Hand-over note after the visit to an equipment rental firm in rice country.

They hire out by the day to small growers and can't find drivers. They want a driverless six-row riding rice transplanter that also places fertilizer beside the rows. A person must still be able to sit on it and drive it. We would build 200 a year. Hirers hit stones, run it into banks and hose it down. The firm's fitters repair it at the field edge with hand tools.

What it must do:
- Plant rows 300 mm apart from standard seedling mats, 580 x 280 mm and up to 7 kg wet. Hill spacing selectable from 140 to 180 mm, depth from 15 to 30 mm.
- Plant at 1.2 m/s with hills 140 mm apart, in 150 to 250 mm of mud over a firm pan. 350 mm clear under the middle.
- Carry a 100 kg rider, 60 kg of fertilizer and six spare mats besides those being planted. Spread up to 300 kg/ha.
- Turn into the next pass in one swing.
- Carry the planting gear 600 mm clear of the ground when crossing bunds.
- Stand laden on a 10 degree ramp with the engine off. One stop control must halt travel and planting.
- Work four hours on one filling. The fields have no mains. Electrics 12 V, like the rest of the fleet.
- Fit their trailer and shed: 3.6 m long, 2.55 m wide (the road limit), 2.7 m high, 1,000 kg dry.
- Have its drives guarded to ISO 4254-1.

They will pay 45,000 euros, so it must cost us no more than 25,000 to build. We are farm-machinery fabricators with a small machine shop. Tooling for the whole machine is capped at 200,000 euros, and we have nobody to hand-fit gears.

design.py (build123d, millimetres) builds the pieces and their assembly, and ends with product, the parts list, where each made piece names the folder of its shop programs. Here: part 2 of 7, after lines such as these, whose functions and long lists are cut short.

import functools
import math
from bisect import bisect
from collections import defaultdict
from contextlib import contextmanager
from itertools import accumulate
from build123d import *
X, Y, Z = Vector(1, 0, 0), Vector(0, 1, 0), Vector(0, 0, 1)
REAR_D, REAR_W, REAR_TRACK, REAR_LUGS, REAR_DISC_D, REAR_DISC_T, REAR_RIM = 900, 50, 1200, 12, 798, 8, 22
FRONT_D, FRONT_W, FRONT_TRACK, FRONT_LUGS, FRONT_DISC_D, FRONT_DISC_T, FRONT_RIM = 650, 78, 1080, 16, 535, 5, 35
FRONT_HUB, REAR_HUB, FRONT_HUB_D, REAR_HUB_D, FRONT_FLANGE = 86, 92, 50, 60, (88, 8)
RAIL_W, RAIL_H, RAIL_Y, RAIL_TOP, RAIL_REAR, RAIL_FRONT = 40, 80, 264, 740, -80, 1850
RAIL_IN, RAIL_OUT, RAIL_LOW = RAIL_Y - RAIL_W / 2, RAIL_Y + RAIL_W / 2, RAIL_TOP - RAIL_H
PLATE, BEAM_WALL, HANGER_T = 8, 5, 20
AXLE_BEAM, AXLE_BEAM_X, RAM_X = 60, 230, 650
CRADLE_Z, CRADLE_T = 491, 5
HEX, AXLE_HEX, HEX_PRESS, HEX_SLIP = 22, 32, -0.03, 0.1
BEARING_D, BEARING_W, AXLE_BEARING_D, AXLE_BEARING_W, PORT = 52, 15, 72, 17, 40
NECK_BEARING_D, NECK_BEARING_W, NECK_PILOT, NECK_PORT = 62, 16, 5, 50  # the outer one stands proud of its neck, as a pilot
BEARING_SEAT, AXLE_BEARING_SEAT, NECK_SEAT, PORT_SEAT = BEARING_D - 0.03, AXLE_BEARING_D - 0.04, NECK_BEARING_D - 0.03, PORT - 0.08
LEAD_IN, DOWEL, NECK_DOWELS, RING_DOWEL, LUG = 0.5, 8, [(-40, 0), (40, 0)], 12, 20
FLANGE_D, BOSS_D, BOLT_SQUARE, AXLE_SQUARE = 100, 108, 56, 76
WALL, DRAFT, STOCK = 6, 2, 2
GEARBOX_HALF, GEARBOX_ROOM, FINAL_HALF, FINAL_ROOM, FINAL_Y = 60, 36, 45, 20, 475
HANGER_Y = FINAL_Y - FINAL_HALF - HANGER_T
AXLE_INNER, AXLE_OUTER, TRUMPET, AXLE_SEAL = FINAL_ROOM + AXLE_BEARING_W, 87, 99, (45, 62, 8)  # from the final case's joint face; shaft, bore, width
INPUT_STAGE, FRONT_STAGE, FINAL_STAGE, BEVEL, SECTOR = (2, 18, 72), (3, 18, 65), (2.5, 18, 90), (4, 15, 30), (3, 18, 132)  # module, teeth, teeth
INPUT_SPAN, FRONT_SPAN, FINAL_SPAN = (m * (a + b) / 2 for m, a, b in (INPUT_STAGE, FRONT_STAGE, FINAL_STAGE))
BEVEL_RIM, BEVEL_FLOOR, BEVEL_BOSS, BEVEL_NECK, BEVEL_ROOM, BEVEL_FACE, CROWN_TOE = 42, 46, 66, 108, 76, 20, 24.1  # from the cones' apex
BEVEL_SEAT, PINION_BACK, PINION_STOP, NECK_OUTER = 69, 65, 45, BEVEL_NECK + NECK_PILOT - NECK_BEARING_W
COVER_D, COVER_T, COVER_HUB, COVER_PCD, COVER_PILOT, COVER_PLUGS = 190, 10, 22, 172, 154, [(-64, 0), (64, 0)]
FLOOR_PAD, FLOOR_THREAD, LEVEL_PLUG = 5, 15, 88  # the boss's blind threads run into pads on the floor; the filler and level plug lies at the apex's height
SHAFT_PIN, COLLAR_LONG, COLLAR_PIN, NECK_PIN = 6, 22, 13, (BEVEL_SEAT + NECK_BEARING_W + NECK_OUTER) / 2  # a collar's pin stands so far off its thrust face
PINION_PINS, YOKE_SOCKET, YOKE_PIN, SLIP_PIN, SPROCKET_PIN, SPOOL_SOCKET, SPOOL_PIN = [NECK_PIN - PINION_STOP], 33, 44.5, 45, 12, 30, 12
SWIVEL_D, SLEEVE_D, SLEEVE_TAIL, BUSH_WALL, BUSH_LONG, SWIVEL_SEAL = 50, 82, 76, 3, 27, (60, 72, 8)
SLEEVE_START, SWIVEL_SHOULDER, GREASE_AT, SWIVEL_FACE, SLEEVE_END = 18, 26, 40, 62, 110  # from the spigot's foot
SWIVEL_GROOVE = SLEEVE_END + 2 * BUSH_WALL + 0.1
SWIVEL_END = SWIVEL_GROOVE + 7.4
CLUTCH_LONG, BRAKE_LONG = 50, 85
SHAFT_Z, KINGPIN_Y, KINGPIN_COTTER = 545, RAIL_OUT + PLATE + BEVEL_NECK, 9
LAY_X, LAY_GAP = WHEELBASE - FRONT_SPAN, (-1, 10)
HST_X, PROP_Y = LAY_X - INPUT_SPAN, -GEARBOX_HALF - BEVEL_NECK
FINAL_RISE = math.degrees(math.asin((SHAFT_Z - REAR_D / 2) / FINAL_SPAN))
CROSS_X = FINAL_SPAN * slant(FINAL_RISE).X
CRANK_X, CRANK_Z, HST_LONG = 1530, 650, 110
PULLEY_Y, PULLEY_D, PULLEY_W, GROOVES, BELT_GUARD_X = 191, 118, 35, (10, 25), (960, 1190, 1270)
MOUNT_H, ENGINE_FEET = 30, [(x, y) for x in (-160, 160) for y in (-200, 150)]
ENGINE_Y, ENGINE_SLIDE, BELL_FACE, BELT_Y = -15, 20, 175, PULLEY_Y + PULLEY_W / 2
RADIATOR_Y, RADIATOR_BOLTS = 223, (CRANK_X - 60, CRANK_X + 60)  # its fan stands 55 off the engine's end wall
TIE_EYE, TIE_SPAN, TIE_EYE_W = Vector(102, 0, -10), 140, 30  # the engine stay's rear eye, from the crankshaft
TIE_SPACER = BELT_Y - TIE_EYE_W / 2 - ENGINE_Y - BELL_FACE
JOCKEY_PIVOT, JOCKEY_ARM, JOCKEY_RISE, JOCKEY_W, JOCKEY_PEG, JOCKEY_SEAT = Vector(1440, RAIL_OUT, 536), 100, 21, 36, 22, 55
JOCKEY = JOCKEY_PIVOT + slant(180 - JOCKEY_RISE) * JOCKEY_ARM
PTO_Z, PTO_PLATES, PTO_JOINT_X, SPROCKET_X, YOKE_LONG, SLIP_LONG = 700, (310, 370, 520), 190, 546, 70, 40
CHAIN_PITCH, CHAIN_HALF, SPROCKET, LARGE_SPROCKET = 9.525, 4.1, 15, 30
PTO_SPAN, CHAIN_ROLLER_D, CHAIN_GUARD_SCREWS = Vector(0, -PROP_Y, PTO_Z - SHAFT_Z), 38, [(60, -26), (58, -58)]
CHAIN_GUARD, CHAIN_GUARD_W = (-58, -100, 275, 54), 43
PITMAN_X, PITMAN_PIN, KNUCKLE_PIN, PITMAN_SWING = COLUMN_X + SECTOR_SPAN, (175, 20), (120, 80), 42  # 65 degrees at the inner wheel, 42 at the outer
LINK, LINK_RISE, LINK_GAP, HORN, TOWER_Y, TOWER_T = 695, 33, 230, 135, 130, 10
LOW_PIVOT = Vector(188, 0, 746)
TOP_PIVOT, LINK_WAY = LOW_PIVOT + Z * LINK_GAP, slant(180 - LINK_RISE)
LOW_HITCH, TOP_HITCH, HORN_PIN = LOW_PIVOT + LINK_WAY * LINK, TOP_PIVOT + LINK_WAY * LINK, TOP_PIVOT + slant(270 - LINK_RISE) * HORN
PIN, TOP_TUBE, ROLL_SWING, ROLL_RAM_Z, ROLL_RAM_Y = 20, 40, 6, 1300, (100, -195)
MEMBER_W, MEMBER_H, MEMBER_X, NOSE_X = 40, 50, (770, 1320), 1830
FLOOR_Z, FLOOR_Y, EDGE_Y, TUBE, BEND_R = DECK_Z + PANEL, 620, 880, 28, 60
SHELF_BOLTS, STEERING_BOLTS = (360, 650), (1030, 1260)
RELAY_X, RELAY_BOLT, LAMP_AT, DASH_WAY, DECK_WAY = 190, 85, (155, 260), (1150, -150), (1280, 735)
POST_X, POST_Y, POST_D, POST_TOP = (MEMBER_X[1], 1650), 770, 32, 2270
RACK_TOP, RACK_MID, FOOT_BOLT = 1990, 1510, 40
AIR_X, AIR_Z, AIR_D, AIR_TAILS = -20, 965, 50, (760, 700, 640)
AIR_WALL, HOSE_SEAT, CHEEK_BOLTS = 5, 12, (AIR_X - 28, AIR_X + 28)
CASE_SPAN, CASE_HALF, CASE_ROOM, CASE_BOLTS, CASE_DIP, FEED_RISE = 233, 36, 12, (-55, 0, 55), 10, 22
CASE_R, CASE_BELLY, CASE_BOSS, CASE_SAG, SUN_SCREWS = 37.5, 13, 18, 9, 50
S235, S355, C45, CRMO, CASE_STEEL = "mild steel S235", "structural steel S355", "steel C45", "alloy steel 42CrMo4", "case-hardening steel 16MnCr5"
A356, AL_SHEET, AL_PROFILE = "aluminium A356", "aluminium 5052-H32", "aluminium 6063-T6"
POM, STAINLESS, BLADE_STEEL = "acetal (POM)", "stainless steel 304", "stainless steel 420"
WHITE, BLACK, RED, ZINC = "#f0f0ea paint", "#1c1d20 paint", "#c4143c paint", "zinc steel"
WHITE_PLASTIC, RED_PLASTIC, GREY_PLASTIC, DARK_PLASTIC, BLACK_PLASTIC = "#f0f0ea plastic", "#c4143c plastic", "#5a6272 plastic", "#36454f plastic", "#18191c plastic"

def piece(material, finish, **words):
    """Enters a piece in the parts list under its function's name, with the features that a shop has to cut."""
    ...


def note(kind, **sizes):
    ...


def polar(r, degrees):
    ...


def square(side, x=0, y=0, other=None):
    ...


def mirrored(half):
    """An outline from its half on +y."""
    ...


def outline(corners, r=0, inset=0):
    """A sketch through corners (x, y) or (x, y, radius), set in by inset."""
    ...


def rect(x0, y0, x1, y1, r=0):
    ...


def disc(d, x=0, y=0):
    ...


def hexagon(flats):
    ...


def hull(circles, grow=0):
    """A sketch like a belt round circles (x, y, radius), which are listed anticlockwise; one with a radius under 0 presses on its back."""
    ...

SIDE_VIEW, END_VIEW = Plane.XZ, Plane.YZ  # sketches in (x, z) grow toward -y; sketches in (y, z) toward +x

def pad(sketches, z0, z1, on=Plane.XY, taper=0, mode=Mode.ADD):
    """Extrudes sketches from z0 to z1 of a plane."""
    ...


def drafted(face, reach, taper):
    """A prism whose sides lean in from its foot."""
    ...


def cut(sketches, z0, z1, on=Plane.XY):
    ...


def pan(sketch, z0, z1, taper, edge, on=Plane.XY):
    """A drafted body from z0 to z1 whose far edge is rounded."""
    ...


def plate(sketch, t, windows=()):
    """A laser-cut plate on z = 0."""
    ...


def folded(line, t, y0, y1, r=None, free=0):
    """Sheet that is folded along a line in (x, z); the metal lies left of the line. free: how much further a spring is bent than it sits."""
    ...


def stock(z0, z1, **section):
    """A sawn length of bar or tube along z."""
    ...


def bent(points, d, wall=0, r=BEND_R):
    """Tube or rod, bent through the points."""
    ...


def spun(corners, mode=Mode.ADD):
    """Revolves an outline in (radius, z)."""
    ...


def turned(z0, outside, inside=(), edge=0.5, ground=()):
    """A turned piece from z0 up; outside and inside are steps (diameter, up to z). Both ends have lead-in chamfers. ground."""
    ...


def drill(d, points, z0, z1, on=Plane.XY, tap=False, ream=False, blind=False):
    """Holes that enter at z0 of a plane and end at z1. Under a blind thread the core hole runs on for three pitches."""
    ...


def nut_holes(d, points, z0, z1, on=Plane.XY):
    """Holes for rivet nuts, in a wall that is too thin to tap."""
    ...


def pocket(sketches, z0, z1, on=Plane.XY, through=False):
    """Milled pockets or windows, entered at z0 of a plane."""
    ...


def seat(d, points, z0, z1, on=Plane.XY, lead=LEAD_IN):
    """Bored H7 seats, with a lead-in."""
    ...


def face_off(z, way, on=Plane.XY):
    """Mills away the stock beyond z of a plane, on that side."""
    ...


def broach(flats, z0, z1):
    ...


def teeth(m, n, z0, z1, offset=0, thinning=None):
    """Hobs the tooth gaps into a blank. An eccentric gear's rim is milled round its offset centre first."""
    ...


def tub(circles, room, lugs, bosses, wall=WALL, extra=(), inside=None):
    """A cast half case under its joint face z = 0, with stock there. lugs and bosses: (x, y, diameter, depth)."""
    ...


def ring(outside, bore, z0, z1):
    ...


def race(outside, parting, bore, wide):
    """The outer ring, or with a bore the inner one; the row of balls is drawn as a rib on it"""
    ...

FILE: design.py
@piece("steel", "steel", bought="sealed ball bearing 207, hexagon bore 32, 72 x 17, triple lip", grams=200)
def make_axle_bearing_outer():
    with BuildPart() as part:
        race(AXLE_BEARING_D, 47, 0, AXLE_BEARING_W)
    return part.part


@piece("steel", "steel", bought="sealed ball bearing 207, hexagon bore 32, 72 x 17, triple lip", grams=110)
def make_axle_bearing_inner():
    with BuildPart() as part:
        race(AXLE_BEARING_D, 47, AXLE_HEX, AXLE_BEARING_W)
    return part.part


@piece("steel", "steel", bought="sealed ball bearing 206, hexagon bore 22, 62 x 16, triple lip", grams=135)
def make_neck_bearing_outer():
    with BuildPart() as part:
        race(NECK_BEARING_D, 40, 0, NECK_BEARING_W)
    return part.part


@piece("steel", "steel", bought="sealed ball bearing 206, hexagon bore 22, 62 x 16, triple lip", grams=105)
def make_neck_bearing_inner():
    with BuildPart() as part:
        race(NECK_BEARING_D, 40, HEX, NECK_BEARING_W)
    return part.part


@piece("rubber NBR", "black rubber", bought="end cover seal 40 x 6", grams=10)
def make_end_cap():
    with BuildPart() as part:
        turned(-6, [(PORT, 0)])
    return part.part


@piece("steel", ZINC, bought="pressed hub cap 40 x 16", grams=20)
def make_hub_cap():
    with BuildPart() as part:
        spun([(0, 10), (PORT / 2, 10, 3), (PORT / 2, -6), (PORT / 2 - 1, -6), (PORT / 2 - 1, 9, 2), (0, 9)])
    return part.part


@piece("PBT", BLACK_PLASTIC, bought="sealed contactless shaft-end angle encoder, 12 V 0.3 W, CAN, spigot 40", grams=60)
def make_shaft_encoder():
    with BuildPart() as part:
        turned(-4, [(PORT, 0), (48, 14)])
    return part.part


# ---------------------------------------------------------------- chassis


def bolt_ring(x=0, y=0, bore=PORT):
    """The windows that a plate needs to carry a case, a housing or a clutch. The bore clears a bearing's inner ring."""
    return [disc(bore, x, y), *(disc(9, *p) for p in square(BOLT_SQUARE, x, y))]


def neck_face():
    """The pilot bore and dowel holes of a plate that lies between a neck and its spigot."""
    seat(NECK_BEARING_D + 0.03, [(0, 0)], PLATE, -0.5)
    drill(DOWEL + 0.03, NECK_DOWELS, PLATE, 0, ream=True)


TOP_VIEW = Plane((0, 0, 0), Z, Y)  # for bars along z whose own y points up: sketches in (along, across)


@piece(S355, BLACK)
def make_frame_rail():
    with BuildPart() as part:
        stock(RAIL_REAR, RAIL_FRONT, type="box", w=RAIL_W, h=RAIL_H, wall=BEAM_WALL)
        stations = (AIR_X - FOOT_BOLT, AIR_X + FOOT_BOLT, RELAY_X - RELAY_BOLT, RELAY_X + RELAY_BOLT, *SHELF_BOLTS, *STEERING_BOLTS, *MEMBER_X, *RADIATOR_BOLTS, POST_X[1], NOSE_X)
        nut_holes(8, [(x, 0) for x in stations], RAIL_H / 2, RAIL_H / 2 - BEAM_WALL, TOP_VIEW)
        drill(10.5, [(0, x) for x in CHEEK_BOLTS], RAIL_W / 2, -RAIL_W / 2, END_VIEW)
        drill(6.6, [(22 - RAIL_H / 2, x) for x in BELT_GUARD_X], RAIL_W / 2, -RAIL_W / 2, END_VIEW)
    return part.part


@piece(S355, BLACK)
def make_axle_beam():
    with BuildPart() as part:
        stock(-HANGER_Y, HANGER_Y, type="box", w=AXLE_BEAM, h=AXLE_BEAM, wall=BEAM_WALL)
    return part.part


@piece(S355, BLACK)
def make_cross_beam():
    with BuildPart() as part:
        stock(-RAIL_IN, RAIL_IN, type="box", w=RAIL_W, h=RAIL_H, wall=BEAM_WALL)
    return part.part


@piece(S355, BLACK)
def make_axle_hanger():
    """A front leg is piloted on its outer face by the neck's bearing; two dowels take the twist."""
    with BuildPart() as part:
        high = RAIL_TOP - 20 - SHAFT_Z
        plate(outline([(-56, -52, 30), (56, -52, 30), (85, high, 8), (-85, high, 8)]), PLATE, bolt_ring()[1:])
        pocket(disc(NECK_PORT), PLATE, 0, through=True)
        seat(NECK_BEARING_D + 0.03, [(0, 0)], PLATE, PLATE - NECK_PILOT)
        drill(DOWEL + 0.03, NECK_DOWELS, PLATE, 0, ream=True)
    return part.part


@piece(S355, BLACK)
def make_final_hanger():
    """Takes the moment of a wheel that stands 180 outside it."""
    with BuildPart() as part:
        shape = hull([(0, REAR_D / 2, 72), (AXLE_BEAM_X, RAIL_LOW - AXLE_BEAM / 2, 54), (CROSS_X, SHAFT_Z + 10, 70)])
        plate(shape, HANGER_T, [disc(30, CROSS_X, SHAFT_Z), disc(PORT_SEAT, 0, REAR_D / 2)])
        for d, side, centre in ((9, BOLT_SQUARE, (CROSS_X, SHAFT_Z)), (11, AXLE_SQUARE, (0, REAR_D / 2))):
            drill(d, square(side), HANGER_T, 0, Plane((*centre, 0), (*polar(1, FINAL_RISE), 0), Z))
    return part.part


@piece(S355, BLACK)
def make_bevel_hanger():
    with BuildPart() as part:
        back, low = AXLE_BEAM_X - AXLE_BEAM / 2, RAIL_LOW - AXLE_BEAM
        corners = [(CROSS_X - 52, SHAFT_Z - 52, 30), (CROSS_X + 60, SHAFT_Z - 52, 30), (back + 54, low), (back, low), (back, low + 50), (CROSS_X - 52, SHAFT_Z + 45, 30)]
        plate(outline(corners), PLATE, bolt_ring(CROSS_X, SHAFT_Z, PORT + 1))
    return part.part


@piece(S355, BLACK)
def make_tower_plate():
    with BuildPart() as part:
        x, front = LOW_PIVOT.X, RAM_X - RAIL_W / 2
        corners = [(x - 32, 700, 20), (x + 12, RAIL_LOW), (front, RAIL_LOW), (front, RAIL_TOP), (x + 25, TOP_PIVOT.Z + 30, 25), (x - 32, TOP_PIVOT.Z + 30, 25)]
        plate(outline(corners), TOWER_T, [outline([(x + 25, 770), (500, 770), (x + 25, 965)], 15), rect(290, 690, 450, 740, 15)])
        drill(16, [(x, LOW_PIVOT.Z)], TOWER_T, 0, tap=True)
        drill(PIN + 0.03, [(x, TOP_PIVOT.Z)], TOWER_T, 0, ream=True)
    return part.part


@piece(S235, BLACK)
def make_takeoff_plate():
    with BuildPart() as part:
        plate(rect(-TOWER_Y, RAIL_LOW - PTO_Z, TOWER_Y, 52), PLATE, bolt_ring())
    return part.part


def chain_roller(inward=0):
    """Where the tension roller meets the take-off chain's slack run, or lies so much further in."""
    small, large = pitch_radius(SPROCKET), pitch_radius(LARGE_SPROCKET)
    out = PTO_SPAN.normalized().rotate(Axis.X, -math.degrees(math.acos((large - small) / PTO_SPAN.length)))
    return Vector(PTO_PLATES[2] + PLATE, 0, PTO_Z) + out * (small + CHAIN_HALF + CHAIN_ROLLER_D / 2 - inward) + out.cross(X) * 55


@piece(S235, BLACK)
def make_sprocket_plate():
    """Carries the change sprocket's bearing, the chain guard and, in a slot, the tension roller."""
    with BuildPart() as part:
        slot, low = hull([(p.Y, p.Z - PTO_Z, 4.5) for p in (chain_roller(-3), chain_roller(25))]), RAIL_LOW - PTO_Z
        plate(outline([(-TOWER_Y, low), (-30, -92, 20), (70, -92, 20), (TOWER_Y, low), (TOWER_Y, 52), (-TOWER_Y, 52)]), PLATE, [*bolt_ring(), slot])
        drill(6, CHAIN_GUARD_SCREWS, PLATE, 0, tap=True)
    return part.part


@piece(S355, BLACK)
def make_ram_lug():
    with BuildPart() as part:
        half, z = RAIL_W / 2, HORN_PIN.Z
        plate(outline([(-half, RAIL_TOP), (half, RAIL_TOP), (half, RAIL_LOW + 10), (half + 25, RAIL_LOW + 10, 8), (half + 50, RAIL_TOP, 20), (28, z + 28, 22), (-half, z + 28, 20)]), PLATE)
        drill(PIN, [(0, z)], PLATE, 0, ream=True)
    return part.part


@piece(S355, BLACK)
def make_engine_cradle():
    """Hangs from the rails' outer faces; its tongue carries the pitman shaft, and the engine slides in its slots to take or let go the belts. Its own x lies across the machine, its y points back."""
    with BuildPart() as part:
        wide, high, tongue = RAIL_OUT + CRADLE_T, RAIL_LOW + 40 - CRADLE_Z, CRANK_X - PITMAN_X
        folded([(-wide, high), (-wide, 0), (wide, 0), (wide, high)], CRADLE_T, -195, tongue + 38)
        cut([outline([(s * 55, tongue + 38), (s * 200, 195, 20), (s * 300, 195), (s * 300, tongue + 38)]) for s in (1, -1)], 0, high)
        cut([rect(-130, -110, 100, 110, 30), *bolt_ring(0, tongue), *(hull([(y + ENGINE_Y, s * ENGINE_SLIDE - x, 4.5) for s in (-1, 1)]) for x, y in ENGINE_FEET)], 0, CRADLE_T)
        cut(rect(-130, 50, 40, 140, 25), -300, 300, END_VIEW)
        x, z = CRANK_X - JOCKEY_PIVOT.X, JOCKEY_PIVOT.Z - CRADLE_Z
        cut([disc(10.5, x, z), disc(6.5, x, z + JOCKEY_PEG)], RAIL_OUT - 1, wide + 1, END_VIEW)
    return part.part


@piece(S355, BLACK)
def make_stay_lug():
    """Under the left rail; its slot follows the engine's."""
    with BuildPart() as part:
        low = RAIL_LOW - CRANK_Z - TIE_EYE.Z
        plate(outline([(-40, low), (-22, -20, 10), (ENGINE_SLIDE + 22, -20, 10), (ENGINE_SLIDE + 40, low)]), PLATE, [hull([(0, 0, 5.25), (ENGINE_SLIDE, 0, 5.25)])])
    return part.part


@piece(S235, BLACK)
def make_front_guard():
    with BuildPart() as part:
        bent([(1760, RAIL_OUT, 0), (1760, 520, 0), (1930, 480, 0), (1930, -480, 0), (1760, -520, 0), (1760, -RAIL_OUT, 0)], 22, 2, 50)
    return part.part


# ---------------------------------------------------------------- transmission


def cross_holes(levels, across=HEX):
    """Holes for spring pins, square to a hexagon's flats."""
    drill(SHAFT_PIN, [(0, z) for z in levels], across / 2, -across / 2, SIDE_VIEW)


def astride(middle, half):
    """Two collars whose thrust faces lie so far from a middle: each one's pin, and the way from its face to that pin. Under 0 they stand back to back."""
    return {middle + way * (half + COLLAR_PIN): way for way in (1, -1)}


TAKEOFF_X, SPROCKET_SHAFT_X = PTO_JOINT_X + YOKE_LONG + 6, PTO_PLATES[1] + PLATE + 23
TAKEOFF_PIN, PROPELLER_PIN = PTO_JOINT_X + YOKE_LONG + SLIP_PIN - TAKEOFF_X, SPROCKET_X + SPROCKET_PIN - CROSS_X - PINION_STOP
TAKEOFF_COLLARS = {PTO_PLATES[0] + PLATE + BEARING_W + COLLAR_PIN - TAKEOFF_X: 1}
SPROCKET_COLLARS = {PTO_PLATES[2] - BEARING_W - COLLAR_PIN - SPROCKET_SHAFT_X: -1}


def hex_shaft(long, flats=HEX, ends=(), pins=()):
    """Bright hexagon bar from z = 0; ends: 0, 1 or both take an end bolt; pins: where it is drilled across."""
    stock(0, long, type="hex", af=flats)
    if pins:
        cross_holes(pins)
    for end in ends:
        drill(10, [(0, 0)], end * long, abs(end * long - 24), tap=True, blind=True)


def spur_gear(m, n, wide, hub, long, flats):
    turned(0, [(m * (n + 2), wide), (hub, long)], [(flats - 0.5 - flats % 0.5, long)])
    broach(flats, 0, long)
    teeth(m, n, 0, wide)


GEARBOX_AXES = (0, -FRONT_SPAN, -FRONT_SPAN - INPUT_SPAN)
GEARBOX_LUGS = mirrored([(60, 105), (-71, 108), (-196, 78)]) + [(-284, 0)]
FINAL_LUGS = mirrored([(-96, 96), (61, 121), (184, 49)])
GEARBOX_DOWELS, FINAL_DOWELS = GEARBOX_LUGS[1:5:3], FINAL_LUGS[1:5:3]
GEARBOX_BREATHER, GEARBOX_PLUGS, FINAL_PLUGS = (0, 88), [(0, -90), (84, -30)], mirrored([polar(104, 135)])  # drain and level


def gearbox_casting(part):
    front, lay, feed = GEARBOX_AXES
    bosses = [(x, 0, BOSS_D, GEARBOX_HALF + STOCK) for x in GEARBOX_AXES] + [(*p, 26, GEARBOX_ROOM + 11 + STOCK) for p in (GEARBOX_BREATHER, *GEARBOX_PLUGS)]
    tub([(front, 0, 108), (lay, 0, 82), (feed, 0, 56), (lay, 0, 82)], GEARBOX_ROOM, [(*p, 22, LUG) for p in GEARBOX_LUGS], bosses)
    note("cast", raw=part.part, feed=[(x, 0, -GEARBOX_HALF - STOCK, 98 if x == feed else 78) for x in GEARBOX_AXES], chill=[(*p, STOCK, 22) for p in GEARBOX_LUGS])
    face_off(0, 1)
    face_off(-GEARBOX_HALF, -1)
    seat(BEARING_SEAT, [(front, 0), (lay, 0)], -GEARBOX_ROOM, -GEARBOX_ROOM - BEARING_W)
    seat(RING_DOWEL, GEARBOX_DOWELS, 0, -5)
    pocket(disc(PORT), -GEARBOX_HALF, -GEARBOX_ROOM - BEARING_W + 1)
    drill(8, square(BOLT_SQUARE), -GEARBOX_HALF, -GEARBOX_ROOM, tap=True)


def oil_holes(points, room):
    """Spot-faced and tapped for plugs."""
    pocket([disc(30, *p) for p in points], -room - 11 - STOCK, -room - 11)
    drill(12, points, -room - 11, -room, tap=True)


def final_casting(part, boss, deep, seated, plugs=()):
    """boss and deep: the axle's boss; seated: where its bearing stops."""
    bosses = [(0, 0, boss, deep + STOCK), (FINAL_SPAN, 0, BOSS_D, FINAL_HALF + STOCK)]
    tub([(0, 0, 122), (FINAL_SPAN, 0, 56)], FINAL_ROOM, [(*p, 22, LUG) for p in FINAL_LUGS], bosses + [(*p, 26, FINAL_ROOM + 11 + STOCK) for p in plugs])
    add(drafted(Pos(0, 0, 1 - FINAL_ROOM) * disc(AXLE_BEARING_D - 6), Z * (FINAL_ROOM + 2 - seated), 3), mode=Mode.SUBTRACT)  # the seat is cored
    note("cast", raw=part.part, feed=[(x, y, -deep, 85) for x, y, _, deep in bosses], chill=[(*p, STOCK, 22) for p in FINAL_LUGS])
    face_off(0, 1)
    face_off(-deep, -1)
    seat(AXLE_BEARING_SEAT, [(0, 0)], -FINAL_ROOM, -seated)
    seat(BEARING_SEAT, [(FINAL_SPAN, 0)], -FINAL_ROOM, -FINAL_ROOM - BEARING_W)
    seat(RING_DOWEL, FINAL_DOWELS, 0, -5)
    pocket(disc(56), -deep, 1 - seated)


COVER_SCREWS = [polar(COVER_PCD / 2, a) for a in range(45, 360, 90)]


def bevel_gear(n, mate, back, stop=0):
    """Straight bevel teeth that run to an apex at the origin; the hub ends at z = back, and the shaft enters as far as stop."""
    m = BEVEL[0]
    cone, reach = math.atan2(n, mate), m * math.hypot(n, mate) / 2
    toe = 1 - BEVEL_FACE / reach
    heel = lambda h: (m * n / 2 + h * math.cos(cone), m * mate / 2 - h * math.sin(cone))
    (r0, z0), (r1, z1) = heel(-1.25 * m), heel(-2.2 * m)
    spun([(0, z0 * toe), (r0 * toe, z0 * toe), (r0, z0), (r1, z1), (16.5, z1), (16.5, back), (0, back)])
    flank = [(-1.5, 0.78), (-0.45, 0.82), (0, 0.72), (0.5, 0.5), (0.95, 0.22)]  # height and half thickness, in modules
    tooth = [Vector(math.sqrt(heel(h * m)[0] ** 2 - (w * m) ** 2), w * m, heel(h * m)[1]) for h, w in mirrored(flank)]
    axis = Vector(math.sin(cone), 0, math.cos(cone))
    solid = Solid.make_loft([Wire.make_polygon([p * (k * reach / p.dot(axis)) for p in tooth]) for k in (toe + 0.02, 0.99)], True)
    add([solid.rotate(Axis.Z, k * 360 / n) for k in range(n)])
    cut(disc(16), 0, back)
    cut(hexagon(HEX), stop, back)


@piece(A356, "cast aluminium")
def make_gearbox_left():
    with BuildPart() as part:
        gearbox_casting(part)
        pocket(disc(PORT, GEARBOX_AXES[1]), -GEARBOX_ROOM - BEARING_W, -GEARBOX_ROOM - BEARING_W - 2)
        seat(50, [(GEARBOX_AXES[2], 0)], -GEARBOX_HALF, -GEARBOX_ROOM + 1)
        drill(8, square(BOLT_SQUARE, GEARBOX_AXES[2]), -GEARBOX_HALF, -GEARBOX_ROOM, tap=True)
        drill(9, GEARBOX_LUGS, 0, -LUG)
        oil_holes([GEARBOX_BREATHER, *GEARBOX_PLUGS], GEARBOX_ROOM)
    return part.part


@piece(A356, "cast aluminium")
def make_gearbox_right():
    with BuildPart() as part:
        gearbox_casting(part)
        pocket(disc(44, GEARBOX_AXES[1]), -GEARBOX_HALF, -GEARBOX_ROOM - BEARING_W + 1)
        seat(NECK_BEARING_D + 0.03, [(GEARBOX_AXES[1], 0)], -GEARBOX_HALF, NECK_PILOT - GEARBOX_HALF)
        drill(9, square(BOLT_SQUARE, GEARBOX_AXES[1]), -GEARBOX_HALF, -GEARBOX_ROOM)
        pocket([disc(15, *p) for p in square(BOLT_SQUARE, GEARBOX_AXES[1])], -GEARBOX_ROOM, -GEARBOX_ROOM - 9)
        drill(8, GEARBOX_LUGS, 0, -LUG, tap=True)
    return part.part


@piece(A356, "cast aluminium")
def make_final_case_inner():
    with BuildPart() as part:
        final_casting(part, 140, FINAL_HALF, AXLE_INNER)
        pocket(disc(PORT, FINAL_SPAN), -FINAL_HALF, -FINAL_ROOM - BEARING_W + 1)
        drill(10, square(AXLE_SQUARE), -FINAL_HALF, -FINAL_ROOM, tap=True)
        drill(8, square(BOLT_SQUARE, FINAL_SPAN), -FINAL_HALF, -FINAL_ROOM, tap=True)
        drill(8, FINAL_LUGS, 0, -LUG, tap=True)
    return part.part


@piece(A356, "cast aluminium")
def make_final_case_outer():
    """Its trumpet sets the axle's bearings 107 apart, the outer one 47 from the wheel."""
    with BuildPart() as part:
        final_casting(part, 100, TRUMPET, AXLE_OUTER, FINAL_PLUGS)
        seat(AXLE_SEAL[1] - 0.08, [(0, 0)], -TRUMPET, AXLE_SEAL[2] - TRUMPET)
        pocket(disc(PORT, FINAL_SPAN), -FINAL_ROOM - BEARING_W, -FINAL_ROOM - BEARING_W - 2)
        drill(9, FINAL_LUGS, 0, -LUG)
        oil_holes(FINAL_PLUGS, FINAL_ROOM)
    return part.part


@piece(A356, "cast aluminium")
def make_bevel_case():
    """Shared by all seven bevel stages: the crown wheel's shaft lies along z, the pinion's along x."""
    with BuildPart() as part:
        room, deep = BEVEL_RIM + BEVEL_FLOOR, BEVEL_RIM + BEVEL_BOSS
        neck = pan(rect(40, -52, BEVEL_NECK + 4.5, 52, 6), STOCK, -2 * BEVEL_RIM + 2, DRAFT, 2)
        inside = (disc(2 * BEVEL_ROOM) - rect(PINION_BACK + 2.5, -80, 80, 80)).face()  # flat behind the pinion, whose bearing comes close up
        inside = inside.fillet_2d(10, [v for v in inside.vertices() if v.X > 0])
        filler = pan(rect(-13, BEVEL_ROOM - 6, 13, LEVEL_PLUG + 4, 4), STOCK, -BEVEL_RIM - 14, DRAFT, 2)
        tub([(0, 0, BEVEL_ROOM)], room, [(*p, 22, 18) for p in COVER_SCREWS], [(0, 0, BOSS_D, deep + STOCK)], extra=[neck, filler], inside=inside)
        add([pan(disc(20, *p), -room - 1, FLOOR_PAD - room, 10, 1.5) for p in square(BOLT_SQUARE)])
        note("cast", raw=part.part, feed=[(0, 0, -deep - STOCK, 70), (96, 0, -2 * BEVEL_RIM + 2, 85)], chill=[(0, LEVEL_PLUG + 3, -BEVEL_RIM, 26), (0, LEVEL_PLUG + 3.5, -14, 26), *((*p, STOCK, 20) for p in COVER_SCREWS)])
        face_off(0, 1)
        face_off(-deep, -1)
        face_off(BEVEL_NECK, 1, END_VIEW)
        pocket(disc(COVER_PILOT), 0, -4)
        seat(BEARING_SEAT, [(0, 0)], -room, -room - BEARING_W)
        seat(PORT_SEAT, [(0, 0)], -deep, -room - BEARING_W + 1)
        seat(NECK_SEAT, [(0, -BEVEL_RIM)], BEVEL_NECK, BEVEL_SEAT, END_VIEW)
        pocket(disc(NECK_PORT, 0, -BEVEL_RIM), BEVEL_SEAT, PINION_BACK - 2, END_VIEW)
        drill(8, COVER_SCREWS, 0, -18, tap=True)
        drill(8, square(BOLT_SQUARE), -deep, FLOOR_THREAD - deep, tap=True, blind=True)
        face_off(-LEVEL_PLUG, -1, SIDE_VIEW)
        drill(12, [(0, -BEVEL_RIM)], -LEVEL_PLUG, 3 - BEVEL_ROOM, SIDE_VIEW, tap=True)
        drill(8, square(BOLT_SQUARE, 0, -BEVEL_RIM), BEVEL_NECK, BEVEL_NECK - 22, END_VIEW, tap=True, blind=True)
        drill(DOWEL - 0.03, [(y, -BEVEL_RIM) for y, _ in NECK_DOWELS], BEVEL_NECK, BEVEL_NECK - 14, END_VIEW, ream=True, blind=True)
    return part.part


@piece(S355, BLACK)
def make_bevel_cover():
    with BuildPart() as part:
        turned(-3, [(COVER_PILOT - 0.06, 0), (COVER_D - 1, COVER_T), (72, COVER_HUB)], [(COVER_PILOT - 10, 0), (BEARING_SEAT, BEARING_W), (PORT_SEAT, COVER_HUB)])
        drill(9, COVER_SCREWS, COVER_T, 0)
        drill(12, COVER_PLUGS, COVER_T, 0, tap=True)
    return part.part


@piece(S355, BLACK)
def make_neck_cap():
    """Holds the bearings in a neck that nothing else is bolted to."""
    with BuildPart() as part:
        turned(0, [(FLANGE_D - 1, COVER_T)], [(NECK_BEARING_D + 0.05, NECK_PILOT), (NECK_PORT, COVER_T)])
        drill(9, square(BOLT_SQUARE), COVER_T, 0)
    return part.part


@piece(S355, BLACK)
def make_swivel_flange():
    with BuildPart() as part:
        turned(-3, [(COVER_PILOT - 0.06, 0), (COVER_D - 1, COVER_T)], [(COVER_PILOT - 10, 0), (SLEEVE_TAIL + 0.05, COVER_T)])
        drill(12, COVER_PLUGS[:1], COVER_T, 0, tap=True)  # drains the bevel case over a kingpin
        drill(9, COVER_SCREWS, COVER_T, 0)
    return part.part


@piece(S355, BLACK)
def make_swivel_sleeve():
    """Carries a knuckle on its kingpin, and the planter on its roll axis, in a bush at each end."""
    with BuildPart() as part:
        bores = [(SWIVEL_SEAL[1] - 0.08, SWIVEL_SHOULDER), (66, SWIVEL_SHOULDER + BUSH_WALL), (SWIVEL_D + 2 * BUSH_WALL, SLEEVE_END)]
        turned(SLEEVE_START, [(SLEEVE_D, SWIVEL_FACE - COVER_T), (SLEEVE_TAIL, SLEEVE_END)], bores)
        drill(6, [(0, GREASE_AT)], SLEEVE_D / 2, SWIVEL_D / 2, END_VIEW, tap=True)
    return part.part

@piece("phosphor bronze", "bronze")
def make_swivel_bush():
    with BuildPart() as part:
        turned(-BUSH_WALL + 0.1, [(64, 0), (SWIVEL_D + 2 * BUSH_WALL + 0.06, BUSH_LONG)], [(SWIVEL_D, BUSH_LONG)])
        drill(5, [(0, GREASE_AT - SWIVEL_SHOULDER - BUSH_WALL)], 29, 23, END_VIEW)
    return part.part


@piece(CRMO, "steel")
def make_swivel_spigot():
    """Its nose pilots it, and holds the neck's bearing. The groove is that of DIN 471."""
    with BuildPart() as part:
        journal = SWIVEL_D - 0.08
        foot = [(NECK_BEARING_D - 0.04, 0), (FLANGE_D - 1, PLATE), (SWIVEL_SEAL[0], SWIVEL_SHOULDER)]
        turned(NECK_PILOT - PLATE, [*foot, (journal, SWIVEL_GROOVE), (47, SWIVEL_GROOVE + 2.15), (journal, SWIVEL_END)], [(NECK_PORT, 0), (PORT, SLEEVE_START), (38, SWIVEL_END)])
        drill(9, square(BOLT_SQUARE), PLATE, 0)
    return part.part


@piece("steel", "steel", bought="hardened straight bevel gear, module 4, 15 teeth, shouldered hexagon bore 22", grams=330)
def make_bevel_pinion():
    with BuildPart() as part:
        bevel_gear(BEVEL[1], BEVEL[2], PINION_BACK, PINION_STOP)
    return part.part


@piece(C45, "steel")
def make_pinion_spacer():
    with BuildPart() as part:
        turned(PINION_BACK, [(33, BEVEL_SEAT)], [(26, BEVEL_SEAT)])
    return part.part


@piece(C45, "steel")
def make_neck_spacer():
    """Pinned to the pinion's shaft between the two bearings, it holds that shaft both ways."""
    with BuildPart() as part:
        turned(BEVEL_SEAT + NECK_BEARING_W, [(34, NECK_OUTER)], [(26, NECK_OUTER)])
        cross_holes([NECK_PIN], 34)
    return part.part


@piece(S235, ZINC)
def make_shaft_collar():
    """Pinned to a hexagon shaft, against a bearing's inner ring or a hub."""
    with BuildPart() as part:
        stock(-COLLAR_PIN, COLLAR_LONG - COLLAR_PIN, type="tube", d=32, wall=3)
        cross_holes([0], 32)
    return part.part


@piece(C45, "steel")
def make_lay_spacer():
    """Holds lay wheel and lay pinion apart, each against its bearing."""
    with BuildPart() as part:
        stock(*LAY_GAP, type="tube", d=32, wall=3)
    return part.part


@piece(C45, "steel")
def make_crown_spacer():
    """Holds a crown wheel against its bearing."""
    with BuildPart() as part:
        stock(-BEVEL_RIM, CROWN_TOE, type="tube", d=32, wall=3)
    return part.part


@piece(C45, "steel")
def make_axle_spacer():
    with BuildPart() as part:
        turned(0, [(46, 6)], [(38, 6)])
    return part.part


@piece(C45, "steel")
def make_trumpet_spacer():
    with BuildPart() as part:
        stock(FINAL_ROOM, AXLE_OUTER - AXLE_BEARING_W, type="tube", d=45, wall=3.5)
    return part.part


@piece("steel", "steel", bought="hardened straight bevel gear, module 4, 30 teeth, hexagon bore 22", grams=1050)
def make_bevel_wheel():
    with BuildPart() as part:
        bevel_gear(BEVEL[2], BEVEL[1], BEVEL_FLOOR)
    return part.part


@piece(CASE_STEEL, "steel")
def make_input_pinion():
    with BuildPart() as part:
        spur_gear(*INPUT_STAGE[:2], 24, 28, 28, 17 + HEX_PRESS)
    return part.part


@piece(CASE_STEEL, "steel")
def make_lay_wheel():
    with BuildPart() as part:
        spur_gear(INPUT_STAGE[0], INPUT_STAGE[2], 22, 33, 26, HEX + HEX_PRESS)
    return part.part


@piece(CASE_STEEL, "steel")
def make_lay_pinion():
    """Also the steering pinion."""
    with BuildPart() as part:
        spur_gear(*FRONT_STAGE[:2], 27, 33, 35, HEX + HEX_PRESS)
    return part.part


@piece(CASE_STEEL, "steel")
def make_differential_wheel():
    with BuildPart() as part:
        m, _, n = FRONT_STAGE
        turned(0, [(m * (n + 2), 24)], [(90.1, 24)])
        drill(9, square(80), 24, 0)
        teeth(m, n, 0, 24)
    return part.part


@piece("steel", "steel", bought="enclosed bevel differential, 400 N m, hexagon bores 22", grams=2300)
def make_differential():
    with BuildPart() as part:
        turned(-GEARBOX_ROOM + 1, [(90, -2), (130, 8), (90, GEARBOX_ROOM - 1)], [(33.1, -24.05), (60.1, 24.05), (33.1, GEARBOX_ROOM - 1)])
        drill(8, square(80), -2, 8, tap=True)
    return part.part


@piece("steel", "steel", bought="enclosed bevel differential, 400 N m, hexagon bores 22", grams=400)
def make_side_gear():
    # Its teeth and the planets stay undrawn
    with BuildPart() as part:
        turned(1, [(60, 24), (33, GEARBOX_ROOM)])
        cut(hexagon(HEX), 0, GEARBOX_ROOM)
    return part.part


@piece(CASE_STEEL, "steel")
def make_final_pinion():
    with BuildPart() as part:
        spur_gear(*FINAL_STAGE[:2], 32, 33, 36, HEX + HEX_PRESS)
    return part.part


@piece(CASE_STEEL, "steel")
def make_final_wheel():
    with BuildPart() as part:
        spur_gear(FINAL_STAGE[0], FINAL_STAGE[2], 28, 46, 34, AXLE_HEX + HEX_PRESS)
        drill(50, [polar(66, a) for a in range(30, 360, 60)], 28, 0)
    return part.part


@piece(CRMO, "steel")
def make_lay_shaft():
    with BuildPart() as part:
        hex_shaft(GEARBOX_ROOM + BEARING_W - PROP_Y - PINION_STOP, pins=PINION_PINS)
    return part.part


@piece(CRMO, "steel")
def make_front_half_shaft():
    with BuildPart() as part:
        hex_shaft(KINGPIN_Y - PINION_STOP - 2, pins=PINION_PINS)
    return part.part


@piece(CRMO, "steel")
def make_kingpin_shaft():
    with BuildPart() as part:
        hex_shaft(SHAFT_Z - 5 - FRONT_D / 2 - PINION_STOP, pins=PINION_PINS)
    return part.part


@piece(CRMO, "steel")
def make_kingpin_stub():
    with BuildPart() as part:
        top = BEVEL_FLOOR + BEARING_W - 0.5
        stock(-3, top, type="hex", af=HEX)
        drill(10, [(0, 0)], top, top - 24, tap=True, blind=True)
        drill(4, [(0, KINGPIN_COTTER)], HEX / 2, -HEX / 2, SIDE_VIEW)
    return part.part


@piece(CRMO, "steel")
def make_kingpin_sleeve():
    """Carries the crown wheel, and couples the stub to the shaft, which slides in it."""
    with BuildPart() as part:
        turned(-30, [(32, CROWN_TOE)], [(HEX - 0.5, CROWN_TOE)])
        broach(HEX + HEX_SLIP, -30, CROWN_TOE)
        drill(4, [(0, KINGPIN_COTTER)], 16, -16, SIDE_VIEW)
    return part.part


@piece(CRMO, "steel")
def make_front_axle():
    with BuildPart() as part:
        hex_shaft(BEVEL_RIM + BEVEL_FLOOR + 2 * BEARING_W + FRONT_HUB - 0.5, ends=[0, 1])
    return part.part


@piece(CRMO, "steel")
def make_propeller_shaft():
    with BuildPart() as part:
        hex_shaft(LAY_X + BEVEL_RIM + BEARING_W - CROSS_X - PINION_STOP, pins=[*PINION_PINS, PROPELLER_PIN])
    return part.part


@piece(CRMO, "steel")
def make_rear_cross_shaft():
    with BuildPart() as part:
        hex_shaft(2 * (HANGER_Y - 23))
    return part.part


@piece(CRMO, "steel")
def make_final_shaft():
    with BuildPart() as part:
        hex_shaft(FINAL_ROOM + BEARING_W + FINAL_HALF + HANGER_T + 21)
    return part.part


@piece(CRMO, "steel")
def make_rear_axle():
    with BuildPart() as part:
        hex_shaft(AXLE_INNER + AXLE_OUTER + REAR_HUB - 0.5, AXLE_HEX, [0, 1])
    return part.part


@piece(CRMO, "steel")
def make_takeoff_shaft():
    with BuildPart() as part:
        hex_shaft(PTO_PLATES[1] + PLATE + 22 - TAKEOFF_X, pins=[TAKEOFF_PIN, *TAKEOFF_COLLARS])
    return part.part


@piece(CRMO, "steel")
def make_sprocket_shaft():
    with BuildPart() as part:
        hex_shaft(SPROCKET_X + CASE_ROOM - SPROCKET_SHAFT_X - 0.5, ends=[1], pins=SPROCKET_COLLARS)
    return part.part


@piece(C45, "steel")
def make_sprocket_spacer():
    with BuildPart() as part:
        stock(PTO_PLATES[2], SPROCKET_X - CASE_ROOM, type="tube", d=32, wall=3)
    return part.part


@piece(S355, BLACK)
def make_axle_tube():
    with BuildPart() as part:
        stock(0, RAIL_OUT - GEARBOX_HALF - 2 * PLATE, type="tube", d=45, wall=6)
    return part.part


@piece(S355, BLACK)
def make_tube_flange():
    with BuildPart() as part:
        plate(disc(FLANGE_D), PLATE, bolt_ring(bore=30))
    return part.part


@piece(AL_PROFILE, "aluminium")
def make_long_shaft_guard():
    with BuildPart() as part:
        stock(0, HANGER_Y - CLUTCH_LONG - PROP_Y - BEVEL_BOSS + 4.5, type="tube", d=PORT, wall=2)
    return part.part


@piece(AL_PROFILE, "aluminium")
def make_short_shaft_guard():
    with BuildPart() as part:
        stock(0, HANGER_Y - CLUTCH_LONG + PROP_Y - BEVEL_RIM - COVER_HUB + 6.5, type="tube", d=PORT, wall=2)
    return part.part


@piece(S355, BLACK)
def make_bearing_housing():
    with BuildPart() as part:
        turned(0, [(FLANGE_D - 1, 20)], [(BEARING_SEAT, BEARING_W), (PORT_SEAT, 20)])
        drill(8, square(BOLT_SQUARE), 20, 0, tap=True)
    return part.part


def clutch_field(long=CLUTCH_LONG):
    turned(0, [(FLANGE_D, long)], [(60.2, long - 5), (32, long)], 1)
    drill(9, square(BOLT_SQUARE), long, 0)


@piece("steel", ZINC, bought="sealed spring-engaged tooth clutch, released by 12 V 24 W, 200 N m, hexagon bore 22", grams=1500)
def make_clutch_field():
    with BuildPart() as part:
        clutch_field()
    return part.part


@piece("steel", "steel", bought="sealed spring-engaged tooth clutch, released by 12 V 24 W, 200 N m, hexagon bore 22", grams=380)
def make_clutch_half():
    # Its face teeth stay undrawn
    with BuildPart() as part:
        ring(60, hexagon(HEX), 0, 21.8)
    return part.part


PLANTING_CLUTCH = "sealed bearing-mounted tooth clutch, engaged by 12 V 24 W, 100 N m, hexagon bore 22"
SLIP_CLUTCH = "ratchet safety clutch, slips at 45 N m and runs free backward, hexagon 22"


@piece("steel", ZINC, bought=PLANTING_CLUTCH, grams=1500)
def make_planting_clutch_field():
    """Without current the claws stand still."""
    with BuildPart() as part:
        clutch_field()
    return part.part


@piece("steel", "steel", bought=PLANTING_CLUTCH, grams=380)
def make_planting_clutch_half():
    # Its face teeth stay undrawn
    with BuildPart() as part:
        ring(60, hexagon(HEX), 0, 21.8)
    return part.part


@piece("steel", ZINC, bought=SLIP_CLUTCH, grams=750)
def make_safety_clutch_drum():
    """A stone under a claw meets 90 N m at most: 3.9 kN in a chain that breaks at 8.9."""
    with BuildPart() as part:
        turned(0, [(70, SLIP_LONG)], edge=2)
        cut(disc(48.1), 5.5, SLIP_LONG)
        pad(hexagon(HEX), YOKE_SOCKET - YOKE_LONG, 0)
        cross_holes([YOKE_PIN - YOKE_LONG])
    return part.part


@piece("steel", "steel", bought=SLIP_CLUTCH, grams=430)
def make_safety_clutch_hub():
    # Its sprung pawls stay undrawn
    with BuildPart() as part:
        end = PTO_PLATES[0] + PLATE - PTO_JOINT_X - YOKE_LONG
        turned(5.5, [(48, SLIP_LONG), (33, end)])
        cut(hexagon(HEX), 0, end)
        cross_holes([SLIP_PIN], 33)
    return part.part


@piece("steel", "blackened steel", bought="sealed spring-applied multi-disc brake 12 V 24 W, 250 N m, hexagon bore 22", grams=2500)
def make_brake_field():
    with BuildPart() as part:
        clutch_field(BRAKE_LONG)
    return part.part


@piece("steel", "steel", bought="sealed spring-applied multi-disc brake 12 V 24 W, 250 N m, hexagon bore 22", grams=1350)
def make_brake_rotor():
    with BuildPart() as part:
        ring(60, hexagon(HEX), 0.5, BRAKE_LONG - 5.2)
    return part.part


def pitch_radius(n):
    return CHAIN_PITCH / 2 / math.sin(math.pi / n)


def sprocket(n):
    r = pitch_radius(n)
    pad(disc(2 * r + 5), -2.6, 2.6)
    cut([disc(6.5, *polar(r, k * 360 / n)) for k in range(n)], -2.6, 2.6)
    pad(disc(2 * r - 8.3), -5, 5)
    pad(disc(33), -CASE_ROOM, CASE_ROOM)
    cut(hexagon(HEX), -CASE_ROOM, CASE_ROOM)


def chain(span, first, second, sag=0):
    """The chain's envelope: two rows of plates astride the teeth"""
    slack = [(span / 2, 60 - pitch_radius(first) - sag, 60)] if sag else []
    wheels = [(0, 0, pitch_radius(first)), *slack, (span, 0, pitch_radius(second))]
    pad(hull(wheels, CHAIN_HALF), -5.5, 5.5)
    cut(hull(wheels, -CHAIN_HALF), -5.5, 5.5)
    cut(hull(wheels, 2.6), -2.85, 2.85)


def yoke():
    """A fork for the cross pin along x; its neck points to +z."""
    pad(outline([(-33, -9), (-26, -9), (-26, 38, 10), (26, 38, 10), (26, -9), (33, -9), (33, 47, 17), (-33, 47, 17)]), -9, 9, SIDE_VIEW)
    cut(disc(12), -34, 34, END_VIEW)
    pad(disc(36), 38, YOKE_LONG)


CARDAN = "shielded telescopic cardan shaft, 100 N m, 560 to 720 between crosses, hexagon bores 22"


@piece("steel", "steel", bought="sprocket 06B-1, 15 teeth, hexagon bore 22", grams=120)
def make_sprocket():
    with BuildPart() as part:
        sprocket(SPROCKET)
    return part.part


@piece("steel", "steel", bought="sprocket 06B-1, 30 teeth, hexagon bore 22, cross-drilled hub", grams=500)
def make_large_sprocket():
    """Drives the change sprocket, which comes off by its end bolt: 13, 15, 18 or 22 teeth, each with its chain, set the hills 123, 141, 170 or 207 apart."""
    with BuildPart() as part:
        sprocket(LARGE_SPROCKET)
        ring(33, hexagon(HEX), -SPROCKET_PIN - 8, -CASE_ROOM)
        cross_holes([-SPROCKET_PIN], 33)
    return part.part


@piece("steel", "grey steel", bought="roller chain 06B-1, simplex, 64 pitches", grams=250)
def make_case_chain():
    with BuildPart() as part:
        chain(CASE_SPAN, SPROCKET, SPROCKET, CASE_SAG)
    return part.part


@piece("steel", "grey steel", bought="roller chain 06B-1, simplex, 71 pitches with cranked link", grams=280)
def make_takeoff_chain():
    with BuildPart() as part:
        chain(PTO_SPAN.length, LARGE_SPROCKET, SPROCKET)
    return part.part


@piece(POM, BLACK_PLASTIC)
def make_chain_roller():
    """Clamped against the take-off chain's slack run."""
    with BuildPart() as part:
        turned(0, [(CHAIN_ROLLER_D, 26)], [(8.5, 26)])
    return part.part


def guard_windows(screw_hole):
    """Round the propeller shaft and the screws, in a sketch whose x runs from that shaft to the change sprocket."""
    along = PTO_SPAN.normalized()
    holes = [Vector(0, y, z) + PTO_SPAN for y, z in CHAIN_GUARD_SCREWS]
    return [hull([(0, 0, 19), (0, 80, 19)]), *(disc(screw_hole, p.dot(along), p.dot(X.cross(along))) for p in holes)]


@piece(S235, BLACK)
def make_chain_guard():
    """Slides over the chain from below, where the mud comes from."""
    with BuildPart() as part:
        start, low, end, high = CHAIN_GUARD
        folded([(0, high), (0, low), (CHAIN_GUARD_W, low)], 1.5, start, end)
        cut([*guard_windows(6.6), outline([(90, 60), (90, -76, 20), (210, -76, 10), (210, -48), (end + 10, -48), (end + 10, 60)])], -1, 2, END_VIEW)
    return part.part


@piece(S235, BLACK)
def make_chain_guard_front():
    with BuildPart() as part:
        plate(rect(*CHAIN_GUARD), 1.5, guard_windows(12))
    return part.part


@piece("steel", BLACK, bought=CARDAN, grams=320)
def make_cardan_yoke():
    with BuildPart() as part:
        yoke()
        cut(hexagon(HEX), 37, YOKE_LONG)
        cross_holes([YOKE_PIN], 36)
    return part.part


@piece("steel", "steel", bought=CARDAN, grams=140)
def make_cardan_cross():
    with BuildPart() as part:
        pad(outline(square(20), 3), -8, 8)
        for view in (END_VIEW, SIDE_VIEW):
            pad(disc(11.94), -33, 33, view)
            pad(disc(15), -25.9, 25.9, view)
    return part.part


@piece("steel", BLACK, bought=CARDAN, grams=1500)
def make_cardan_tube():
    with BuildPart() as part:
        yoke()
        ring(32, hexagon(HEX + 0.15), YOKE_LONG, 460)
    return part.part


@piece("steel", BLACK, bought=CARDAN, grams=1500)
def make_cardan_bar():
    with BuildPart() as part:
        yoke()
        pad(hexagon(HEX), YOKE_LONG, 420)
    return part.part


def cardan_shield(d, grip, end):
    """A tube that runs loose on its slip ring."""
    r = d / 2
    spun([(grip / 2, YOKE_LONG), (r, YOKE_LONG, 3), (r, end), (r - 2, end), (r - 2, YOKE_LONG + 12), (grip / 2, YOKE_LONG + 12)])


@piece("HDPE", BLACK_PLASTIC, bought=CARDAN, grams=90)
def make_cardan_inner_shield():
    with BuildPart() as part:
        cardan_shield(39, 32, 400)
    return part.part


@piece("HDPE", BLACK_PLASTIC, bought=CARDAN, grams=100)
def make_cardan_outer_shield():
    with BuildPart() as part:
        cardan_shield(44, 26, 400)
    return part.part


@piece(S235, BLACK)
def make_belt_guard():
    """Closes the belts toward the wheel and the ground, and roofs them where the leads cross. Its own x lies across the machine, its y points back."""
    with BuildPart() as part:
        low, high, (rear, front) = CRANK_Z - PULLEY_D / 2 - 12, RAIL_TOP - 12, (MEMBER_X[1] - 10, CRANK_X - 90)
        folded([(PULLEY_Y - 8, low), (RAIL_IN, low), (RAIL_IN, high), (PULLEY_Y - 8, high)], 1.5, -CRANK_X - 90, 70 - HST_X)
        cut([rect(0, -rear, RAIL_OUT, 0), rect(0, -RAIL_FRONT, RAIL_OUT, -front)], RAIL_LOW + 35, RAIL_TOP)
        cut(rect(0, -JOCKEY_PIVOT.X - 15, RAIL_OUT, PULLEY_D / 2 + 10 - JOCKEY.X), low - 2, low + 14)  # for the jockey pulley
        cut([disc(6.6, -x, RAIL_LOW + 22) for x in BELT_GUARD_X], RAIL_IN - 2, RAIL_IN + 1, END_VIEW)
    return part.part


# ---------------------------------------------------------------- engine

ENGINE = "three-cylinder water-cooled diesel engine 0.9 l, 15 kW at 3200 rpm, with starter, 12 V 60 A alternator and fuel solenoid"
HST = "hydrostatic stepless gearbox 21 cc, 0 to 2400 rpm out, with 12 V CAN swash servo and 5 cc gear pump"
FOOT_Z = CRADLE_Z + CRADLE_T + MOUNT_H - CRANK_Z
ENGINE_TOP, ENGINE_PADS = 330, {"Air cleaner": (-125, 0), "Silencer": (125, 0)}
EXHAUST = Vector(42, 60, 40)  # the silencer's outlet
TENSIONER = "rotary belt tensioner with torsion spring, arm 100, 16 to 13 N m over its 30 degrees"
JOCKEY_PULLEY = "flat idler pulley 118 x 36 with sealed ball bearing, bore 10"


def pulley_seat():
    end = PULLEY_Y + PULLEY_W - 0.5
    pad(hexagon(HEX), PULLEY_Y, end)
    drill(10, [(0, 0)], end, end - 25, tap=True)


@piece("cast iron", "#4a4f55 paint", bought=ENGINE, grams=82000)
def make_engine():
    """The crankshaft lies along y through the origin."""
    with BuildPart() as part:
        pad(outline(mirrored([(FOOT_Z + 4, 85, 15), (-30, 125, 30), (70, 125, 30), (130, 85, 20), (ENGINE_TOP, 85, 6)])).rotate(Axis.Z, 90), -130, 160, SIDE_VIEW)
        add(pan(rect(-60, -105, 60, 120, 20), ENGINE_TOP, ENGINE_TOP + 50, 5, 14))  # rocker cover
        pad(disc(236), -130, -BELL_FACE, SIDE_VIEW)  # flywheel housing
        pad([disc(80, -122, 130), disc(110, 132, 160)], -20, 130, SIDE_VIEW)  # starter, alternator
        pad(rect(-150, -118, 150, 118, 10), ENGINE_TOP - 90, ENGINE_TOP - 60)  # manifolds
        pad([rect(-185, -225, 185, -150, 20), rect(-185, 100, 185, 172, 20)], FOOT_Z, FOOT_Z + 10)
        cut(disc(40.1), -100, -BELL_FACE, SIDE_VIEW)
        drill(9, ENGINE_FEET, FOOT_Z + 10, FOOT_Z)
        drill(8, [(x, y) for x in (-125, 125) for y in (-105, 105)], ENGINE_TOP - 60, ENGINE_TOP - 80, tap=True)
        drill(10, [(TIE_EYE.X, TIE_EYE.Z)], -BELL_FACE, 22 - BELL_FACE, SIDE_VIEW, tap=True)
    return part.part


@piece("steel", "steel", bought=ENGINE, grams=950)
def make_crankshaft():
    with BuildPart() as part:
        pad(disc(40), ENGINE_Y + 100.1, PULLEY_Y)
        pulley_seat()
    return part.part


@piece("rubber NR", "black rubber", bought="rubber buffer 50 x 30, M8 tapped at both ends", grams=130)
def make_engine_mount():
    with BuildPart() as part:
        turned(0, [(50, 3), (46, MOUNT_H - 3), (50, MOUNT_H)])
        drill(8, [(0, 0)], 0, 14, tap=True)
        drill(8, [(0, 0)], MOUNT_H, MOUNT_H - 13, tap=True)
    return part.part


def canister(d):
    pad(rect(-18, -116, 18, 116, 6), 0, 5)
    pad(disc(d, 0, d / 2 + 2), -88, 88, SIDE_VIEW)
    drill(9, [(0, -105), (0, 105)], 5, 0)


@piece("PP", BLACK_PLASTIC, bought="dry air cleaner, 3 inch", grams=700)
def make_air_cleaner():
    with BuildPart() as part:
        canister(76)
    return part.part


@piece("steel", "grey steel", bought="exhaust silencer 76 x 176", grams=2200)
def make_silencer():
    with BuildPart() as part:
        canister(76)
        pad(disc(32, EXHAUST.Y, EXHAUST.Z), 0, EXHAUST.X, END_VIEW)
        cut(disc(24, EXHAUST.Y, EXHAUST.Z), 0, EXHAUST.X, END_VIEW)
    return part.part


@piece(S235, "grey steel")
def make_tail_pipe():
    """Leads the exhaust out under the deck."""
    with BuildPart() as part:
        bent([(0, 0, 0), (80, 0, 0), (10, 0, -340), (105, 0, -450)], TUBE, 2, 45)
    return part.part


@piece("aluminium", BLACK, bought="radiator 280 x 290 with 12 V 120 W fan", grams=5500)
def make_radiator():
    """Stands by its foot on the left rail; its origin lies under the core, at the rail's top."""
    with BuildPart() as part:
        pad(rect(-140, -20, 140, 20, 8), 10, 300)
        pad(disc(220, 0, 150), 20, 53, SIDE_VIEW)
        pad(rect(-85, -20, 85, RAIL_OUT - RADIATOR_Y), 0, 5)
        for x in (-85, -2, 81):
            pad(outline([(-20, 5), (RAIL_OUT - RADIATOR_Y, 5), (20, 46), (-20, 46)]), x, x + 4, END_VIEW)
        pad(disc(34), 300, 314)
        cut([rect(x, 17, x + 5, 21) for x in range(-120, 120, 16)], 50, 275)
        drill(9, [(x - CRANK_X, RAIL_Y - RADIATOR_Y) for x in RADIATOR_BOLTS], 5, 0)
    return part.part


@piece("aluminium", "cast aluminium", bought=HST, grams=11500)
def make_hydrostatic_unit():
    """The output lies along z through the origin, the input above it."""
    with BuildPart() as part:
        rise = CRANK_Z - SHAFT_Z
        pad(rect(-55, -55, 55, rise + 55, 22), 0, HST_LONG)
        pad(disc(49.95), -8, 0)
        pad(rect(-115, rise - 35, -55, rise + 45, 10), 15, 95)  # swash servo
        pad(rect(-35, rise - 5, 35, rise + 55, 12), -40, 0)  # gear pump
        cut(disc(25.1), -8, 40)
        cut(disc(30.1, 0, rise), 60, HST_LONG)
        drill(9, square(BOLT_SQUARE), HST_LONG, 0)
    return part.part


@piece("steel", "steel", bought=HST, grams=450)
def make_hydrostatic_input():
    with BuildPart() as part:
        pad(disc(30), GEARBOX_HALF + 60.1, PULLEY_Y)
        pulley_seat()
    return part.part


@piece("steel", "steel", bought=HST, grams=290)
def make_hydrostatic_output():
    with BuildPart() as part:
        pad(disc(25), 37, GEARBOX_HALF + 39.9)
        pad(hexagon(17), 9.5, 37)
        drill(10, [(0, 0)], 9.5, 34, tap=True)
    return part.part


@piece("cast iron", "blackened steel", bought="V-belt pulley SPA 118, two grooves, hexagon bore 22", grams=1900)
def make_pulley():
    with BuildPart() as part:
        r = PULLEY_D / 2
        grooves = [p for z in GROOVES for p in ((r + 3, z - 6.5), (r - 11, z - 2), (r - 11, z + 2), (r + 3, z + 6.5))]
        spun([(0, 0), (r + 3, 0), *grooves, (r + 3, PULLEY_W), (0, PULLEY_W)])
        cut(hexagon(HEX), 0, PULLEY_W)
    return part.part


@piece("rubber CR", "black rubber", bought="cogged V-belt XPA 1707", grams=190)
def make_drive_belt():
    with BuildPart() as part:
        wheels = [(0, 0, PULLEY_D / 2), (CRANK_X - HST_X, 0, PULLEY_D / 2), (JOCKEY.X - HST_X, CRANK_Z - JOCKEY.Z, -PULLEY_D / 2 - 3)]
        pad(hull(wheels, 3), -6.3, 6.3)
        cut(hull(wheels, -7), -6.3, 6.3)
        for s in (1, -1):
            loft([Pos(0, 0, s * z) * hull(wheels, grow) for z, grow in ((3.27, -7), (6.35, 2.6))], ruled=True, mode=Mode.SUBTRACT)
    return part.part


@piece("aluminium", "cast aluminium", bought=TENSIONER, grams=420)
def make_tensioner_base():
    """Holds the spring; its peg takes the torque into the cradle."""
    with BuildPart() as part:
        turned(0, [(63, 44), (20, JOCKEY_SEAT + 0.2), (30, JOCKEY_SEAT + 3)])
        pad(disc(6, JOCKEY_PEG), -4, 0)
        drill(10, [(0, 0)], 0, 25, tap=True)
    return part.part


@piece("steel", ZINC, bought=TENSIONER, grams=430)
def make_tensioner_arm():
    """Keeps 200 to 500 N in the slack run, and follows 25 mm of stretch."""
    with BuildPart() as part:
        pad(hull([(0, 0, 31.5), (JOCKEY_ARM, 0, 14)]), 44.2, JOCKEY_SEAT)
        cut(disc(20.1), 44, JOCKEY_SEAT)
        drill(10, [(JOCKEY_ARM, 0)], JOCKEY_SEAT, 44.2, tap=True)
    return part.part


@piece("steel", "steel", bought=JOCKEY_PULLEY, grams=130)
def make_jockey_hub():
    with BuildPart() as part:
        spun([(5.1, -20.5), (12, -20.5), (12, -6), (20, -6), (20, 6), (12, 6), (12, 20), (5.1, 20)])
    return part.part


@piece("steel", ZINC, bought=JOCKEY_PULLEY, grams=480)
def make_jockey_pulley():
    with BuildPart() as part:
        r = PULLEY_D / 2
        spun(mirrored([(20.05, 6.05), (17, 6.05), (17, 8), (23, 8), (23, 1.5), (r - 2.5, 1.5), (r - 2.5, JOCKEY_W / 2), (r, JOCKEY_W / 2)]))
    return part.part


@piece("steel", BLACK, bought="rubber-bushed torque rod 3 kN, 140 between eyes, bores 10", grams=330)
def make_engine_stay():
    """Takes the belts' pull in their own plane, so that the buffers carry only the engine's weight and torque."""
    with BuildPart() as part:
        eyes = [(0, 0), (TIE_SPAN, 0)]
        pad(disc(14), 0, TIE_SPAN, END_VIEW)
        pad([disc(34, *p) for p in eyes], -12, 12)
        pad([disc(20, *p) for p in eyes], -TIE_EYE_W / 2, TIE_EYE_W / 2)
        drill(10.2, eyes, TIE_EYE_W / 2, -TIE_EYE_W / 2)
    return part.part


@piece(S355, ZINC)
def make_stay_spacer():
    with BuildPart() as part:
        turned(0, [(29, TIE_SPACER)], [(10.5, TIE_SPACER)])
    return part.part


# ---------------------------------------------------------------- wheels


def rim(disc_d, d):
    """A tube, rolled to a hoop round the disc."""
    r = (disc_d + d) / 2
    Torus(r, d / 2)
    Torus(r, d / 2 - 2, mode=Mode.SUBTRACT)
    note("hoop", d=d, wall=2, r=r)


def tyre(section, lug, lug_half, count, disc_d, disc_t, rim_d):
    """Solid rubber, vulcanised round the rim."""
    spun(mirrored(section))
    for s in (1, -1):
        pad([lug.rotate(Axis.Z, k * 360 / count) for k in range(count)], 0, s * lug_half, taper=4)
    Torus((disc_d + rim_d) / 2, rim_d / 2, mode=Mode.SUBTRACT)
    cut(disc(disc_d + rim_d), -disc_t / 2, disc_t / 2)


@piece(S355, "#4b4640 paint")
def make_rear_disc():
    """Four curved spokes inside a rim."""
    with BuildPart() as part:
        window = hull([(*polar(275, -17), 95), (*polar(275, 17), 95), (205, 0, 105)])
        plate(disc(REAR_DISC_D), REAR_DISC_T, [disc(REAR_HUB_D + 0.4), *(window.rotate(Axis.Z, a) for a in range(15, 360, 90))])
    return part.part


@piece(S235, "#4b4640 paint")
def make_rear_rim():
    with BuildPart() as part:
        rim(REAR_DISC_D, REAR_RIM)
    return part.part
